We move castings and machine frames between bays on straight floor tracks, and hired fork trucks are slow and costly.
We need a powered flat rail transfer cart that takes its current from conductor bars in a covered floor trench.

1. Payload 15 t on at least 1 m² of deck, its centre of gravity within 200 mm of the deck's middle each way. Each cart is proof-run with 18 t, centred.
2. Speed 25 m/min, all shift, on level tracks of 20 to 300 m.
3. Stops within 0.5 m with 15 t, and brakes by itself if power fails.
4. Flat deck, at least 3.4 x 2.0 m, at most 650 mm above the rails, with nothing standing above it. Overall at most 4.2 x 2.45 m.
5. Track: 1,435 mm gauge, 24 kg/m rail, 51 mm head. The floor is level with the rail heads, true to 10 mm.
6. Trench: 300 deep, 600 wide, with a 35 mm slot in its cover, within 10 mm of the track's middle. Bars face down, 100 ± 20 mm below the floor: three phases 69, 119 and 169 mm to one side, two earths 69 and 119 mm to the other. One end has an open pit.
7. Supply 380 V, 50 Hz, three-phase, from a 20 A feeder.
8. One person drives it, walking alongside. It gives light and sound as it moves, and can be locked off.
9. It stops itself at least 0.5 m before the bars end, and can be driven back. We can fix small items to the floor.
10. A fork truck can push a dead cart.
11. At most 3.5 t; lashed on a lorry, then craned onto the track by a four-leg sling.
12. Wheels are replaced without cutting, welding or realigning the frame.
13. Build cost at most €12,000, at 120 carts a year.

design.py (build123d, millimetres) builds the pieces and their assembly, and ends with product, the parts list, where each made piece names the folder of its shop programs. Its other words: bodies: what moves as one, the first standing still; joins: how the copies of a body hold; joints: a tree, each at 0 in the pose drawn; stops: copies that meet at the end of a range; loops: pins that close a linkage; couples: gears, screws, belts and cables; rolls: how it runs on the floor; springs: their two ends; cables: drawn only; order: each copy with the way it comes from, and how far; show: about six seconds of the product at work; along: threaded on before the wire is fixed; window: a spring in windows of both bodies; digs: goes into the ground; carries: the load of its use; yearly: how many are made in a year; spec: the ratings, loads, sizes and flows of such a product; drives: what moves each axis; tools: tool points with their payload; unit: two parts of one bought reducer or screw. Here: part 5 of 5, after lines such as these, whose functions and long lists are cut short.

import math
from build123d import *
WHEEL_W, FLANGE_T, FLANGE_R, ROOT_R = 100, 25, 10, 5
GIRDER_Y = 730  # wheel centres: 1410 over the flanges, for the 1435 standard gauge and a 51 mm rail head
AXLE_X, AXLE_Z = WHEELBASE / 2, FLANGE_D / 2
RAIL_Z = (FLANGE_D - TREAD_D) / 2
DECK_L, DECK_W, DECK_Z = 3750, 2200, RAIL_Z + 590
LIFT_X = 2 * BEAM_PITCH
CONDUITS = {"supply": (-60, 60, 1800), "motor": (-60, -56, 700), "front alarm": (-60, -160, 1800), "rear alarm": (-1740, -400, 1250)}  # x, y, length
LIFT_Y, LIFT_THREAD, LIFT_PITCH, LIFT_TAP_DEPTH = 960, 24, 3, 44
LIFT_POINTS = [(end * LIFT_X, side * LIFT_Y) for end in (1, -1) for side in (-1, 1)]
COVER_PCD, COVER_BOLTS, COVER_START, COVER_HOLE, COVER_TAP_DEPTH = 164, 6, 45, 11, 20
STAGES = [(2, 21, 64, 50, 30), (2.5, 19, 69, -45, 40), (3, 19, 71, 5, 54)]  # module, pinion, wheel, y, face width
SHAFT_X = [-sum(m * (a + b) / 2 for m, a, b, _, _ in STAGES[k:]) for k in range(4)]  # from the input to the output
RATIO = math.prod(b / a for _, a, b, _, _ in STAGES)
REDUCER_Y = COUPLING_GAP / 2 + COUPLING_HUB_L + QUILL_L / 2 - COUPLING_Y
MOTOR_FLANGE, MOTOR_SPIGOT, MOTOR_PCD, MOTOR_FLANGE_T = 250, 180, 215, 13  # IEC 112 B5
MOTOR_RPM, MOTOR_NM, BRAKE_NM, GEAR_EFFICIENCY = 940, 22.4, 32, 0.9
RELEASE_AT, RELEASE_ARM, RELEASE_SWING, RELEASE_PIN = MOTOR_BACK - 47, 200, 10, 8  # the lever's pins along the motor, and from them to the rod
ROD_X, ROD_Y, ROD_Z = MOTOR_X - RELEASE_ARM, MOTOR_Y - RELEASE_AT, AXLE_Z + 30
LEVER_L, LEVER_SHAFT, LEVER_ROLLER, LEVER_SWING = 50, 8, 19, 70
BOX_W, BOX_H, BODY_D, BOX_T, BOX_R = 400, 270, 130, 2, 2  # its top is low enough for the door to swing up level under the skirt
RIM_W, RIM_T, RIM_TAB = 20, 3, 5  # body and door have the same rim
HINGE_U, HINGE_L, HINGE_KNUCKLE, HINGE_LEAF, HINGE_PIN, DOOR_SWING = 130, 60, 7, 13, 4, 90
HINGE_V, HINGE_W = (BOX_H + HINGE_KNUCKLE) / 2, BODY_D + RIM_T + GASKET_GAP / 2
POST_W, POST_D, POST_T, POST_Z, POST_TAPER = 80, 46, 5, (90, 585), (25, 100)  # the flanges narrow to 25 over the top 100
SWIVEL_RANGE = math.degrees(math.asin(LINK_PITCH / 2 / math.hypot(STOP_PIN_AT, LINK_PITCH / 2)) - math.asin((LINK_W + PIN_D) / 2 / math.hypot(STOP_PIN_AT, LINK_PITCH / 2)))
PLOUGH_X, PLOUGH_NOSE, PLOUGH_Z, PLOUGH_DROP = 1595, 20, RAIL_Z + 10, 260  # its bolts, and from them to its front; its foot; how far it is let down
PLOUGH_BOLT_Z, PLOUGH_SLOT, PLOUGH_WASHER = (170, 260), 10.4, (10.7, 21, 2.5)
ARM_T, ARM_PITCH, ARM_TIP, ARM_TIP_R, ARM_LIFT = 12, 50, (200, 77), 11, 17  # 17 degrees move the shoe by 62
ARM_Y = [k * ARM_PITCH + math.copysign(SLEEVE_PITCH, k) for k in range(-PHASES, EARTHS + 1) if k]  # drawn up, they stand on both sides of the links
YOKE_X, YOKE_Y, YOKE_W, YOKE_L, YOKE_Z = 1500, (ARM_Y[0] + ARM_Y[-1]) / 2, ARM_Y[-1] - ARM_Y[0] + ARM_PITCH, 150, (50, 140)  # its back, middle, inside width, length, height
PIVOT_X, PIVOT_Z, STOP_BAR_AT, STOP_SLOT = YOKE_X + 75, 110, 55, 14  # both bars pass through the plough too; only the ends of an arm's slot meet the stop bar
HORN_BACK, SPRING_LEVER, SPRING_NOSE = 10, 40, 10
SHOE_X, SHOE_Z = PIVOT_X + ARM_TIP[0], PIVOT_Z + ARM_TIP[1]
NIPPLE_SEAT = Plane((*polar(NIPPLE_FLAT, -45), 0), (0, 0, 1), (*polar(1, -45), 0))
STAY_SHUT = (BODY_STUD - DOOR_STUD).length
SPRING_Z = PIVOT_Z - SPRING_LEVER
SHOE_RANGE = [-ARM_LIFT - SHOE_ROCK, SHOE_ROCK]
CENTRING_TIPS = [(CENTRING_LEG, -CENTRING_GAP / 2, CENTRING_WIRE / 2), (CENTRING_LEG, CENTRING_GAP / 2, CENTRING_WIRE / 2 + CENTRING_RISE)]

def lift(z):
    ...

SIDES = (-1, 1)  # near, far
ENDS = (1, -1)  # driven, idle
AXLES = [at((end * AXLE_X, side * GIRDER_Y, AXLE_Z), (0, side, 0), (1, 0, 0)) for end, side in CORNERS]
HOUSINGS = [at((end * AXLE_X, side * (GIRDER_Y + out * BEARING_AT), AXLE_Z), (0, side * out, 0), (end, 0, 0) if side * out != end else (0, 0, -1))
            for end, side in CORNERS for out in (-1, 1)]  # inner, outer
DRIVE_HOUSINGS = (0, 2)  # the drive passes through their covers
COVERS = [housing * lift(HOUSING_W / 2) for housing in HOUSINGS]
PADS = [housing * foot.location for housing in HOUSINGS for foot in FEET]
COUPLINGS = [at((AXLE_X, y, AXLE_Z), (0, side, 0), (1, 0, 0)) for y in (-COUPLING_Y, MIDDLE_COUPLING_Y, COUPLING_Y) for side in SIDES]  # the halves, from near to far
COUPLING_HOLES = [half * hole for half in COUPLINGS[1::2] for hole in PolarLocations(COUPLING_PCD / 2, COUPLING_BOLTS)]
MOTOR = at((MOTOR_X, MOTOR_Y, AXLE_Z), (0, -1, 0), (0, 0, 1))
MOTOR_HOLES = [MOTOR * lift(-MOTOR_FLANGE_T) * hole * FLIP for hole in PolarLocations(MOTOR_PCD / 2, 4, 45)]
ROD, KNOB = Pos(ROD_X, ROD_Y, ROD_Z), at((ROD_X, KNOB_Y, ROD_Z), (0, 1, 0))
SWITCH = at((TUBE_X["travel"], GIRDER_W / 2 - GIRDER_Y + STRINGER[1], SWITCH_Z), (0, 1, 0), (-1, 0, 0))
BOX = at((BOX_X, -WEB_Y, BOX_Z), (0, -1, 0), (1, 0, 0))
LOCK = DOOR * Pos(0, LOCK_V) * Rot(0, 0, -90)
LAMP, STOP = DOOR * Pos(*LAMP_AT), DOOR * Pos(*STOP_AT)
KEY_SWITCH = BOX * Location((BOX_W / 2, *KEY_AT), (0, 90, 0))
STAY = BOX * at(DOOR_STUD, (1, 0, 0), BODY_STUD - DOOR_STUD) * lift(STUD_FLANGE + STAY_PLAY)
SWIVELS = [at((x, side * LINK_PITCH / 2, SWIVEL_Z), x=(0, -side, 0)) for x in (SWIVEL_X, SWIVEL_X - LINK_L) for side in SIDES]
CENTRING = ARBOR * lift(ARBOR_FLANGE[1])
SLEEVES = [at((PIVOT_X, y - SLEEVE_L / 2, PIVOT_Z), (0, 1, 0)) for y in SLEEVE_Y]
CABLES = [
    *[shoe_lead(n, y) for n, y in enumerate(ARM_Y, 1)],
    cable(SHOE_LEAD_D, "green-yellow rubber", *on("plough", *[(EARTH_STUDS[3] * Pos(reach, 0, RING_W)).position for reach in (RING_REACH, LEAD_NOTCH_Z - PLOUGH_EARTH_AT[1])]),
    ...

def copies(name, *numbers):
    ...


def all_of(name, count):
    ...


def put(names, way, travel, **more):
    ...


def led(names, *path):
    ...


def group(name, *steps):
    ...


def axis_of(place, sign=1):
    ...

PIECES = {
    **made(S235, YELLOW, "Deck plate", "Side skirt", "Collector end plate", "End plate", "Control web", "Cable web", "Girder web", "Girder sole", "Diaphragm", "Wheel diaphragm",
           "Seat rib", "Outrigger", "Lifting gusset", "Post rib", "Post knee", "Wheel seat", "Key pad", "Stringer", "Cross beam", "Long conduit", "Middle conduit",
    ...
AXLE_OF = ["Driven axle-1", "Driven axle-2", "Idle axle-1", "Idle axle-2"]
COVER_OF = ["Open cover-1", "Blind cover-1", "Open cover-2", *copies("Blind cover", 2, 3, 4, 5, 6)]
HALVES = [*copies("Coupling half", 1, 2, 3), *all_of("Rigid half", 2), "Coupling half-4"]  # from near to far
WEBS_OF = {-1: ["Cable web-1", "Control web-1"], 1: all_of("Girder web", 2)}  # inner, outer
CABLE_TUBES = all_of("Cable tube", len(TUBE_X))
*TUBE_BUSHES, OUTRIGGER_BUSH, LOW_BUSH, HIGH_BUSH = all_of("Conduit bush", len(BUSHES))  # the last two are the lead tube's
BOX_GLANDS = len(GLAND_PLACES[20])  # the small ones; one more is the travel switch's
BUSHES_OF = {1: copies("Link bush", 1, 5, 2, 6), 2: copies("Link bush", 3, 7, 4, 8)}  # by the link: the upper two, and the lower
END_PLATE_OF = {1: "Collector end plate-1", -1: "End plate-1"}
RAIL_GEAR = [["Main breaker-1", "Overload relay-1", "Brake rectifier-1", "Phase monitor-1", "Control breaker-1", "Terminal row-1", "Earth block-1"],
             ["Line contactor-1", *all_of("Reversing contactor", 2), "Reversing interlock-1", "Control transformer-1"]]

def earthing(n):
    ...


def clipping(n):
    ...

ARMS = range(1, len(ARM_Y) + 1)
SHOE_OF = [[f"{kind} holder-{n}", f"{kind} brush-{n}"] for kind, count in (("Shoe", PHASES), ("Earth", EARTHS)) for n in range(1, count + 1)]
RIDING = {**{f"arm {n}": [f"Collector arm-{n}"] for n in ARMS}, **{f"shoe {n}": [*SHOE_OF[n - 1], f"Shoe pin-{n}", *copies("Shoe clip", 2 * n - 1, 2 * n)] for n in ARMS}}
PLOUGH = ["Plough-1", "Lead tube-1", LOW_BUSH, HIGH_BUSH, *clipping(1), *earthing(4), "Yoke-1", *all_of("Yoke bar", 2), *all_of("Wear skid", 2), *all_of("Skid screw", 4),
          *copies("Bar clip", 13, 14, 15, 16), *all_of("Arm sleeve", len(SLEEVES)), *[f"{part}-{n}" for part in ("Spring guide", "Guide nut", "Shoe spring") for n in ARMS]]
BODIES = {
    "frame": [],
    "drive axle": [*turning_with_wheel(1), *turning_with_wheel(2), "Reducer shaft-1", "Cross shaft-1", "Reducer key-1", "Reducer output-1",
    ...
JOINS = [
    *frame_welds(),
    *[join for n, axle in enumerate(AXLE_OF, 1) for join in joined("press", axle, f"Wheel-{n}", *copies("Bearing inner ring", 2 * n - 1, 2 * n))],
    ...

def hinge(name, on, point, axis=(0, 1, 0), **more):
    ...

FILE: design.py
JOINTS = [
    hinge("drive axle", "frame", (AXLE_X, 0, AXLE_Z)),
    hinge("near idle wheel", "frame", (-AXLE_X, -GIRDER_Y, AXLE_Z)),
    hinge("far idle wheel", "frame", (-AXLE_X, GIRDER_Y, AXLE_Z)),
    *[hinge(name, "frame", (AXLE_X + x, REDUCER_Y, AXLE_Z)) for name, x in zip(("motor", "second shaft", "third shaft"), SHAFT_X)],
    # The brake stays open only while its knob is pulled.
    hinge("brake release", "frame", (MOTOR * lift(RELEASE_AT)).position, (0, 0, -1), range=[0, RELEASE_SWING], holds_by="hand"),
    {"name": "release rod", "type": "slide", "on": "frame", "moves": "release rod", "at": list(KNOB.position), "axis": [0, 1, 0]},
    # The floor ramps, which belong to the track, turn the travel switch's lever.
    hinge("travel lever", "frame", SWITCH.position, range=[-LEVER_SWING, LEVER_SWING], holds_by="load"),
    hinge("door", "frame", (BOX * Pos(0, HINGE_V, HINGE_W)).position, (-1, 0, 0), range=[0, DOOR_SWING], after={"lock": 90}, holds_by="hand"),
    hinge("lock", "door", LOCK.position, axis_of(LOCK), range=[0, 90], holds_by=["Lock plug-1", "Lock barrel-1"]),
    hinge("stay", "door", STAY.position, (1, 0, 0)),
    hinge("key switch", "frame", KEY_SWITCH.position, axis_of(KEY_SWITCH), range=[0, 90], holds_by=["Key plug-1", "Key switch-1"]),
    {"name": "stop button", "type": "slide", "on": "door", "moves": "stop button", "at": list(STOP.position), "axis": axis_of(STOP, -1), "range": [0, 5]},
    # The slot and the conductor bars belong to the track: the slot steers the plough, and the bars press the arms down and keep the shoes level.
    hinge("near link", "frame", SWIVELS[0].position, (0, 0, 1), range=[-SWIVEL_RANGE, SWIVEL_RANGE], after={"plough": PLOUGH_DROP}, holds_by="load"),
    hinge("far link", "frame", SWIVELS[1].position, (0, 0, 1)),
    hinge("carrier", "near link", SWIVELS[2].position, (0, 0, 1)),
    # The plough is set by hand, with its two bolts slackened.
    {"name": "plough", "type": "slide", "on": "carrier", "moves": "plough", "at": [PLOUGH_X, 0, PLOUGH_BOLT_Z[0]], "axis": [0, 0, -1], "range": [0, PLOUGH_DROP],
     "holds_by": ["Carrier plate-1", "Plough-1"]},
    *[hinge(f"arm {n}", "plough", (PIVOT_X, y, PIVOT_Z), range=[0, ARM_LIFT], holds_by="load") for n, y in enumerate(ARM_Y, 1)],
    *[hinge(f"shoe {n}", f"arm {n}", (SHOE_X, y, SHOE_Z), range=SHOE_RANGE, holds_by="load") for n, y in enumerate(ARM_Y, 1)],
]

BELOW, ABOVE, NEAR, FAR, FRONT, REAR = (0, 0, -1), (0, 0, 1), (0, -1, 0), (0, 1, 0), (1, 0, 0), (-1, 0, 0)
DOWN_AND_OUT = (0, 0, -480)
DOOR_ASIDE = {name: [0, -150, -30] for body in ("door", "lock", "stop button") for name in BODIES[body] if name not in ("Stay washer-1", "Stay nut-1")}


def wheel_set(n):
    """Built on the bench, from the wheel outward."""
    outward = axis_of(AXLES[n - 1])
    steps = [AXLE_OF[n - 1], put(f"Wheel key-{n}", FRONT, 30), put(f"Wheel-{n}", outward, 240), put(f"@sealed spacer {n}", outward, 120)]
    for k in (2 * n - 1, 2 * n):
        way = axis_of(HOUSINGS[k - 1])
        steps += [put(f"@sealed housing {k}", way, 200), put([f"Bearing outer ring-{k}", f"Bearing inner ring-{k}"], way, 180), put(f"Axle circlip-{k}", way, 140),
                  put(f"@sealed cover {n}" if k - 1 in DRIVE_HOUSINGS else COVER_OF[k - 1], way, 140),
                  *[put(copies(f"Cover {part}", *range(COVER_BOLTS * (k - 1) + 1, COVER_BOLTS * k + 1)), way, 130) for part in ("washer", "bolt")]]
    if n <= 2:
        half = {1: 1, 2: len(COUPLINGS)}[n]
        steps += [put(f"Coupling key-{half}", FRONT, 90), put(HALVES[half - 1], axis_of(AXLES[n - 1], -1), 100)]
    steps += [put(f"Pad shim-{k}", axis_of(PADS[k - 1]), 20) for k in range(4 * n - 3, 4 * n + 1)]
    return group(f"wheel set {n}", *steps)


def housing_bolts():
    """Those that come the same way go in together; the nuts pass round the side of the wheel seat."""
    steps = []
    for way, side in [(way, side) for way in (ABOVE, FRONT, REAR) for side in (NEAR, FAR)]:
        pads = [n for n, pad in enumerate(PADS, 1) if axis_of(pad) == list(way) and axis_of(HOUSINGS[(n - 1) // 2]) == list(side)]
        steps += [put(copies("Housing bolt", *pads), -Vector(way), 100), *[led(copies(f"Housing {part}", *pads), Vector(way) * 36, Vector(side) * 70, DOWN_AND_OUT) for part in ("washer", "nut")]]
    return steps


def coupling_bolts():
    """Each comes up past its coupling, in front of the shaft or behind it."""
    steps = []
    for end in ENDS:
        holes = [n for n, hole in enumerate(COUPLING_HOLES, 1) if (hole.position.X - AXLE_X) * end > 0]
        steps += [led(copies(f"Coupling {part}", *holes), (0, out, 0), (end * 36, 0, 0), DOWN_AND_OUT) for part, out in (("bolt", 43), ("nut", -19))]
    return steps


ORDER = [
    {"put": ["Deck plate-1"]},  # the frame is welded upside down, on its deck
    put(all_of("Lifting boss", 4), BELOW, 80),
    put(all_of("Stringer", 2), BELOW, 120),
    put([WEBS_OF[side][0] for side in SIDES], BELOW, 520),
    put([*all_of("Diaphragm", 10), *all_of("Wheel diaphragm", 4)], BELOW, 520),
    *[led(WEBS_OF[side][1], (0, side * 50, 0), (0, 0, -520)) for side in SIDES],  # let in between the diaphragms and the lifting bosses
    put(all_of("Seat rib", 8), BELOW, 520),
    put(all_of("Cross beam", 7), BELOW, 420),
    put([*all_of("Long conduit", 2), "Short conduit-1"], FRONT, 2000),
    put("Middle conduit-1", REAR, 1400),
    put(CABLE_TUBES, NEAR, 500),
    put("Drive plate-1", BELOW, 300),
    put("Switch seat-1", BELOW, 150),
    put(all_of("Lifting gusset", 4), BELOW, 520),  # over their bosses, before the soles close the way
    put(all_of("Girder sole", 2), BELOW, 50),
    put(all_of("Wheel seat", 4), BELOW, 300),
    put(all_of("Post knee", 8), BELOW, 80),
    *[put(copies("Outrigger", *range(5 * k + 1, 5 * k + 6)), (0, side, 0), 300) for k, side in enumerate(SIDES)],
    *[put(copies("Post rib", k + 1, k + 3), (0, side, 0), 300) for k, side in enumerate(SIDES)],
    *[put(f"Side skirt-{k + 1}", (0, side, 0), 50) for k, side in enumerate(SIDES)],
    *[put(END_PLATE_OF[end], (end, 0, 0), 50) for end in ENDS],
    put(all_of("Alarm bracket", 2), BELOW, 400),
    put(all_of("Key pad", 16), BELOW, 300),  # in their jig
    led("Earth stud-3", (15, 0, 0), (0, 0, -600)),  # masked before painting
    put(all_of("Lifting plug", 4), ABOVE, 60),  # greased; they keep the paint out of the threads, and take the deck's colour
    *[led(TUBE_BUSHES[k:2 * len(CONDUITS):2], (end * 15, 0, 0), (0, 40, 0), DOWN_AND_OUT) for k, end in enumerate(ENDS)],  # after painting
    *[led(TUBE_BUSHES[2 * len(CONDUITS) + k::2], (0, side * 60, 0), DOWN_AND_OUT) for k, side in enumerate(SIDES)],
    *[led(part, (30, 0, 0), (0, 0, -600)) for part in (OUTRIGGER_BUSH, *earthing(3)[1:])],
    led("Release rod-1", (0, -280, 0), DOWN_AND_OUT), put(["Release knob-1", "Knob insert-1"], FAR, 300),  # with thread glue
    group("travel switch", {"put": ["Travel switch-1", "Travel lever-1"]}, put(f"Small gland-{BOX_GLANDS + 1}", ABOVE, 30)),
    *[led(part, (0, 60, 0), DOWN_AND_OUT) for part in ("@travel switch", all_of("Switch washer", 4), all_of("Switch screw", 4))],

    *[group(f"sealed housing {k}", f"Bearing housing-{k}", put(f"Housing seal-{k}", axis_of(place), 80),
            put(f"Grease nipple-{k}", axis_of(place * NIPPLE_SEAT.location), 80)) for k, place in enumerate(HOUSINGS, 1)],
    *[group(f"sealed cover {n}", f"Open cover-{n}", put(f"Cover seal-{n}", axis_of(COVERS[k], -1), 40)) for n, k in enumerate(DRIVE_HOUSINGS, 1)],
    *[group(f"sealed spacer {n}", f"Axle spacer-{n}", put(f"Spacer seal-{n}", axis_of(axle), 20)) for n, axle in enumerate(AXLES, 1)],
    *[wheel_set(n) for n in range(1, 5)],
    *[put(f"@wheel set {n}", BELOW, 420) for n in range(1, 5)],
    *housing_bolts(),

    group("drive", "Reducer shaft-1", put("Reducer key-1", FRONT, 30),
          put(["Reducer case-1", "Reducer input-1", "Reducer second shaft-1", "Reducer third shaft-1", "Reducer output-1"], NEAR, 320),
          put(copies("Coupling key", 2, 3), FRONT, 150), put("Coupling half-2", NEAR, 100), put("Coupling half-3", FAR, 100),
          put(["Motor frame-1", "Motor stator-1", "Motor rotor-1", "Motor brake-1", "Motor cowl-1", "Release lever-1"], FAR, 100),
          *[led(f"Motor {part}-{n}", (0, 32, 0), hole.position - (MOTOR * lift(-MOTOR_FLANGE_T)).position)
            for part in ("washer", "bolt") for n, hole in enumerate(MOTOR_HOLES, 1)],
          put(copies("Fine shim", 1, 2), ABOVE, 30), put(copies("Fine shim", 3, 4), ABOVE, 30), put(all_of("Reducer shim", 2), ABOVE, 30)),
    put("@drive", BELOW, 380),  # its release lever slides onto the rod's leg
    put(all_of("Reducer bolt", 4), BELOW, 100),
    *[led(copies(f"Reducer {part}", k + 1, k + 3), (0, 0, 30), (10, side * 60, 0), DOWN_AND_OUT) for k, side in enumerate(SIDES) for part in ("washer", "nut")],
    group("cross shaft", "Cross shaft-1", put(copies("Coupling key", 4, 5), FRONT, 30), put("Rigid half-1", NEAR, 100), put("Rigid half-2", FAR, 100)),
    put("@cross shaft", BELOW, 300),
    *coupling_bolts(),
    put(["Short guard-1", "Long guard-1"], BELOW, 380),
    *[led(copies(f"Guard {part}", *range(5 * k + 1, 5 * k + 6)), (end * 24, 0, 0), DOWN_AND_OUT) for k, end in enumerate(ENDS) for part in ("washer", "bolt")],

    *[group(f"lug {n}", f"Stay lug-{n}", put(f"Stay stud-{n}", FRONT, 20)) for n in (1, 2)],
    group("box", "Box body-1", put(["Earth stud-1", *all_of("Panel stud", 4)], NEAR, 150), put("Box rim-1", NEAR, 20), put("@lug 2", NEAR, 40), put(all_of("Hinge fixed leaf", 2), ABOVE, 20),
          put("Earth terminal-1", NEAR, 150), put("Earth nut-1", NEAR, 150), put("Door seal-1", NEAR, 20), led("Loom clip-1", (0, 0, -25), (0, -100, 0)),
          put([*all_of("Large gland", 2), *all_of("Small gland", BOX_GLANDS)], ABOVE, 30),
          led(all_of("Large gland nut", 2), (0, 0, -30), (-20, 0, 0), (0, -120, 0)), led(all_of("Small gland nut", BOX_GLANDS), (0, 0, -30), (0, -120, 0)),
          put(["Key switch-1", "Key plug-1"], FRONT, 30), led("Panel ring-3", (-25, 0, 0), (0, -120, 0))),
    led("@box", (0, -40, 0), DOWN_AND_OUT),
    put([*all_of("Bonded seal ring", 4), *all_of("Bonded seal lip", 4)], NEAR, 300), put(all_of("Box bolt", 4), NEAR, 300),  # with thread glue
    put(all_of("Panel spacer", 4), NEAR, 300),
    group("panel", "Gear panel-1", put(all_of("Mounting rail", 2), NEAR, 20), put(all_of("Rail screw", 4), NEAR, 20), put(all_of("Rail nut", 4), FAR, 20),
          *[put(row, NEAR, 20) for row in RAIL_GEAR], put(all_of("Rail end stop", 2), NEAR, 80)),
    led("@panel", (0, -16, 0), (8, 0, 0), (0, -280, 0)),
    put(all_of("Panel nut", 4), NEAR, 300),
    led("Key contacts-1", (-10, 0, 0), (0, 0, 5), (0, -260, 0)), led("Soft starter-1", (0, -10, 0), (0, 0, 5), (0, -280, 0)),
    group("door", "Box door-1", put("Box rim-2", FAR, 20), put("@lug 1", FAR, 40), put(all_of("Hinge door leaf", 2), ABOVE, 20), *[put(part, FAR, 40) for part in earthing(2)],
          put("Loom clip-2", FAR, 40),
          put(["Lock barrel-1", "Lock plug-1"], NEAR, 30), put("Lock nut-1", FAR, 40), put("Lock cam-1", FAR, 40),
          put(["Stop button-1", "Stop mushroom-1", "Pilot lamp-1", "Pilot lens-1"], NEAR, 30), put(all_of("Panel ring", 2), FAR, 30), put(["Stop contacts-1", "Pilot terminals-1"], FAR, 30)),
    {**led("@door", (0, 0, 16), (0, -55, 0), (0, 0, -40), (0, -170, 0)),  # its cam is hooked behind the rim, and its top swung in
     "turn": {"at": list((BOX * Pos(0, RIM_W - BOX_H / 2, BODY_D)).position), "axis": [1, 0, 0], "angle": 4}},
    *[{**led(parts, (16, 0, 0), (0, -85, 0), DOWN_AND_OUT), "aside": DOOR_ASIDE} for parts in (["Door stay-1"], all_of("Stay washer", 2), all_of("Stay nut", 2))],
    *[led(f"Hinge pin-{n}", (side * 62, 0, 0), (0, -30, 0), DOWN_AND_OUT) for n, side in enumerate(SIDES, 1)],

    group("holder", "Holder-1", put("Holder side-1", REAR, 20), put("Holder side-2", FRONT, 20)),
    put("@holder", NEAR, 300), *[led(all_of(f"Holder {part}", 2), (0, -30, 0), (0, 0, 60), (0, -270, 0)) for part in ("washer", "bolt")],
    led("Pendant lead-1", (0, 0, 105), (0, -129, 104), DOWN_AND_OUT), led(["Pendant-1", *all_of("Pendant key", 3), "Pendant stop-1"], (0, 0, 40), (0, -300, 0)),
    put(all_of("Data plate", 2), NEAR, 300), put(all_of("Drive rivet", 8), NEAR, 300),
    put([*all_of("Alarm base", 2), *all_of("Alarm dome", 2)], BELOW, 450),
    *[led(copies("Alarm nut", 3 * k + 1, 3 * k + 2, 3 * k + 3), (0, 0, 15), (0, -end * 100, 0), DOWN_AND_OUT) for k, end in enumerate(ENDS)],

    *[group(f"arm {n}", f"Collector arm-{n}", put(SHOE_OF[n - 1], ABOVE, 40), put(f"Shoe pin-{n}", NEAR, 40), put(copies("Shoe clip", 2 * n - 1, 2 * n), REAR, 80)) for n in ARMS],
    group("plough", "Plough-1", put("Earth stud-4", FAR, 30), put("Lead tube-1", FAR, 40), put("Yoke-1", REAR, 180),  # welded, then drilled in line for the bars
          *[led(part, (0, 15, 0), (0, 0, -60)) for part in earthing(4)[1:]], *[led(bush, (0, 0, end * 15), (0, 40, 0)) for bush, end in ((LOW_BUSH, -1), (HIGH_BUSH, 1))],
          *[put(part, way, 30) for n, way in ((1, NEAR), (2, FAR)) for part in (f"Wear skid-{n}", copies("Skid screw", 2 * n - 1, 2 * n))],  # with thread glue
          put(all_of("Spring guide", len(ARMS)), FRONT, 180), put(all_of("Guide nut", len(ARMS)), REAR, 40), put(all_of("Shoe spring", len(ARMS)), FRONT, 160),
          *[put(f"@arm {n}", FRONT, 140) for n in ARMS], *[put(copies("Arm sleeve", *range(first, len(SLEEVES) + 1, 2)), BELOW, 100) for first in (1, 2)],
          put(all_of("Yoke bar", 2), NEAR, 370), put(copies("Bar clip", 13, 14, 15, 16), REAR, 160), *[led(part, (0, -15, 0), (0, 0, -60)) for part in clipping(1)]),
    group("junction", "Junction box-1", put("Junction terminals-1", NEAR, 60), put("Large gland-3", FRONT, 30), led("Large gland nut-3", (-10, 0, 0), (0, -60, 0)),
          put("Lead gland-1", ABOVE, 30), led("Lead gland nut-1", (0, 0, -10), (0, -60, 0)), put("Junction lid-1", NEAR, 20)),
    group("carrier", "Carrier plate-1", put(["Clevis-2", "Cable arm-1"], FRONT, 20), *[put(pair, REAR, 30) for pair in zip(clipping(3), clipping(4))],
          *[put(part, NEAR, 100) for part in ("@junction", all_of("Junction washer", 2), all_of("Junction screw", 2))]),
    *[group(f"link {n}", f"Swivel block-{n}", put(bushes[:2], ABOVE, 20), put(bushes[2:], BELOW, 20)) for n, bushes in BUSHES_OF.items()],
    group("collector", "Ear plate-1", put("Collector post-1", FRONT, 20), put("Clevis-1", REAR, 20), put(all_of("Clevis bolt", 2), REAR, 120), put(all_of("Clevis nut", 2), FRONT, 60),
          put("Stop pin-1", BELOW, 130), put(copies("Bar clip", 9, 10), FAR, 200),
          *[led(f"{part}-1", (0, 0, 55), (-100, 0, 0)) for part in ("Spring arbor", "Centring spring", "Arbor washer", "Arbor bolt")], led("Arbor nut-1", (0, 0, -22), (0, 80, 0)),
          put("@link 1", REAR, 100), put("@link 2", REAR, 100), put("@carrier", REAR, 100), put([*all_of("Swivel pin", 4), "Stop pin-2"], BELOW, 130),
          put(copies("Bar clip", 1, 2, 5, 6), NEAR, 200), put(copies("Bar clip", 3, 4, 7, 8, 11, 12), FAR, 200),
          put("@plough", BELOW, 480), put(all_of("Plough washer", 2), FAR, 160), put(all_of("Plough bolt", 2), FAR, 180)),
    put("@collector", BELOW, 620), put([*all_of("Ear bolt", 2), *all_of("Post bolt", 2)], FRONT, 80),
    *[led(all_of(f"Post {part}", 4), (-30, 0, 0), (0, 0, -120), (0, 260, 0), DOWN_AND_OUT) for part in ("washer", "nut")],
    *[led(part, (20, 0, 0), DOWN_AND_OUT) for part in clipping(2)],
    *[put(part, NEAR, 300) for part in ("Lead clip-1", "Clip washer-5", "Clip screw-5")],
]


def riding(angle):
    """The arms pressed down by the conductor bars, with the shoes level."""
    return {f"{part} {n}": turn for part, turn in (("arm", angle), ("shoe", -angle)) for n in ARMS}


RATED_NM = round(MOTOR_NM * RATIO * GEAR_EFFICIENCY)
PAYLOAD_KG, WHEEL_LOAD = 15000, 64300
SLING_LOAD = 39200  # a hoist ring's rating; the cart is craned empty, with the legs within 45 degrees of upright
SLING_WAY = Vector(-LIFT_X, LIFT_Y, math.hypot(LIFT_X, LIFT_Y)).normalized()

product = {
    "name": "Rail transfer cart, 15 t, with trench collector",
    "yearly": 120,
    "pieces": PIECES,
    "bodies": BODIES,
    "joins": JOINS,
    "joints": JOINTS,
    "stops": [*[{"joint": "near link", "at": side * SWIVEL_RANGE, "between": [f"Swivel block-{n}", "Stop pin-1"]} for n, side in enumerate(SIDES, 1)],
              *[{"joint": "plough", "at": end, "between": ["Plough-1", f"Plough bolt-{n}"]} for n, end in enumerate((0, PLOUGH_DROP), 1)],
              *[{"joint": f"arm {n}", "at": end, "between": [f"Collector arm-{n}", "Yoke bar-2"]} for n in ARMS for end in (0, ARM_LIFT)],
              *[{"joint": f"shoe {n}", "at": end, "between": [SHOE_OF[n - 1][0], f"Collector arm-{n}"]} for n in ARMS for end in SHOE_RANGE],
              {"joint": "door", "at": DOOR_SWING, "between": ["Door stay-1", "Stay stud-2"]}],
    "loops": [{"between": ["stay", "frame"], "type": "slot", "at": list((STAY * Pos(STAY_SHUT, 0)).position), "axis": [1, 0, 0], "along": list(Plane(STAY).x_dir)},
              {"between": ["brake release", "release rod"], "type": "slot", "at": [ROD_X, ROD_Y, AXLE_Z], "axis": [0, 0, 1], "along": [1, 0, 0]},
              {"between": ["far link", "carrier"], "at": list(SWIVELS[3].position), "axis": [0, 0, 1]}],
    "couples": [{"follows": follows, "drive": drive, "ratio": -wheel / pinion, "between": [f"Reducer {small}-1", f"Reducer {large}-1"], "unit": True}
                for (_, pinion, wheel, _, _), (follows, drive, small, large) in zip(STAGES, [("motor", "second shaft", "input", "second shaft"),
                                                                                             ("second shaft", "third shaft", "second shaft", "third shaft"),
                                                                                             ("third shaft", "drive axle", "third shaft", "output")])],
    "springs": [*[{"copy": f"Shoe spring-{n}", "from": ["plough", [YOKE_X + POST_T, y, SPRING_Z]], "to": [f"arm {n}", [PIVOT_X - HORN_BACK, y, SPRING_Z]]} for n, y in enumerate(ARM_Y, 1)],
                {"copy": "Centring spring-1", "window": True, **{end: [body, list((CENTRING * Pos(tip)).position)] for end, body, tip in zip(("from", "to"), ("frame", "carrier"), CENTRING_TIPS)}}],
    "digs": [*PLOUGH, *[name for names in RIDING.values() for name in names]],  # what runs in the trench
    "rolls": {"along": [1, 0, 0], "wheels": [["drive axle", "Wheel-1", "Wheel-2"], ["near idle wheel", "Wheel-3"], ["far idle wheel", "Wheel-4"]], "driven_by": "drive axle"},
    "drives": [{"joint": "drive axle", "by": ["Motor stator-1", "Motor rotor-1"], "rated": RATED_NM, "peak": 2 * RATED_NM, "speed": round(6 * MOTOR_RPM / RATIO), "brake": True}],
    "tools": [{"on": "Deck plate-1", "at": [0, 0, DECK_Z], "payload_kg": PAYLOAD_KG}],
    "carries": [{"on": ["Deck plate-1"], "newtons": round(9.81 * PAYLOAD_KG)}],  # spread over a square metre or more

    # Supply rails
    #   380 V, three phases and earth: five conductor bars, shoes 1 to 5, junction box, supply cable 4 x 2.5 mm2, key switch, main breaker Q1 (16 A).
    #     The track's feeder has a 20 A breaker and a 30 mA residual-current device, which guard the bars, the leads and the supply cable.
    #     The key switch is the isolator: at 0, with its key drawn, only its own three feed terminals are live in the box.
    #   36 V, 2.7 A: Q1, control breaker F1, transformer T1 with its fuse. Feeds the coils, the pilot lamp and the alarms (0.9 A in all).
    #     T1:0 is bonded to the earth block and every contact lies on the live side of its coil, so that a chafed core blows the fuse.
    #   170 V DC, 0.2 A: rectifier U1, across two of the motor's phases, ahead of the soft starter.
    # Motor, 5.6 A and 15 to 25 A at the start: line contactor K1, K2 (forward) or K3 (reverse, two phases crossed), overload relay F2, soft starter G1,
    #   motor cable 4 x 1.5 + 2 x 0.75 mm2. Each start and reversal begins at 9 N m, or 1.9 kN at the treads; the empty cart's driven wheels grip 2.5 kN.
    # Brake, spring-applied: U1, the make contacts of K2 and K3 side by side, the motor cable's two small cores, and the brake lead from the terminal box.
    #   It lifts only while the motor is fed, and is cut on its DC side, so that it shuts within 0.07 s.
    #   Its 32 N m are 8.4 kN at the treads: from 25 m/min the loaded cart stops within 0.25 m. The empty cart's driven wheels slide, for 0.1 m.
    #   A dead cart is pushed while the release knob, on the far girder, is pulled by its loose cord.
    # Stop chain: stop button on the door, F2's contact 95-96, phase monitor B1, stop button on the pendant, start key (held by K1's own contact), coil of K1.
    #   Any of them, the loss of any phase, or two phases crossed in the supply, drops K1 and the direction keys' feed: the motor is cut off and the brake shuts.
    # Pendant, 5 cores on X1:7 to 11: forward and reverse run only while held; K2 and K3 lock each other out by their break contacts and by the rocker between them.
    # Travel switch, 4 cores: one break contact in the coil line of K2 (X1:11 to 6), and one in that of K3 (X1:10 to 5).
    #   A ramp turns the lever against the way the cart runs, and opens that way's contact alone, so that the cart stops and can be driven back.
    #   B1 passes one phase sequence only, so K2 always runs the cart forward, and each contact always guards its own end.
    # Alarms, 2 cores each: the front one on K2's coil line, the rear one on K3's. Pilot lamp: across the 36 V rail, lit while the key switch is on.
    # Earth: shoes 4 and 5, each on its own arm and bar, earth block (and by its rail the panel), motor, and a bare stud each on plough, frame, box and door.
    # There is no encoder or board.
    "cables": CABLES,
    "order": ORDER,
    "show": [{"move": {"plough": PLOUGH_DROP}, "seconds": 0.9},
             {"move": riding(9), "light": True, "seconds": 0.3},
             {"move": {"drive axle": 360, "near link": 7, **riding(12)}, "seconds": 2.7},
             {"move": {"drive axle": 0, "near link": -4, **riding(6)}, "seconds": 2.7},
             {"move": {"stop button": 5}, "seconds": 0.2}],
    "spec": {"size": [None, DECK_W, DECK_Z], "volts": 380, "watts": 2200,
             "loads": [{"on": "Wheel-4", "newtons": WHEEL_LOAD, "way": [0, 0, 1], "at": [-AXLE_X, GIRDER_Y, RAIL_Z]},
                       {"on": "Wheel-4", "newtons": WHEEL_LOAD / 10, "way": [0, -1, 0], "at": [-AXLE_X, GIRDER_Y + FLANGE_T - WHEEL_W / 2, RAIL_Z - 10]},  # on the tread, and on the flange
                       {"on": "Lifting boss-1", "newtons": SLING_LOAD, "way": list(SLING_WAY), "at": [*LIFT_POINTS[0], DECK_Z]}],
             "grams": 3100000},
}
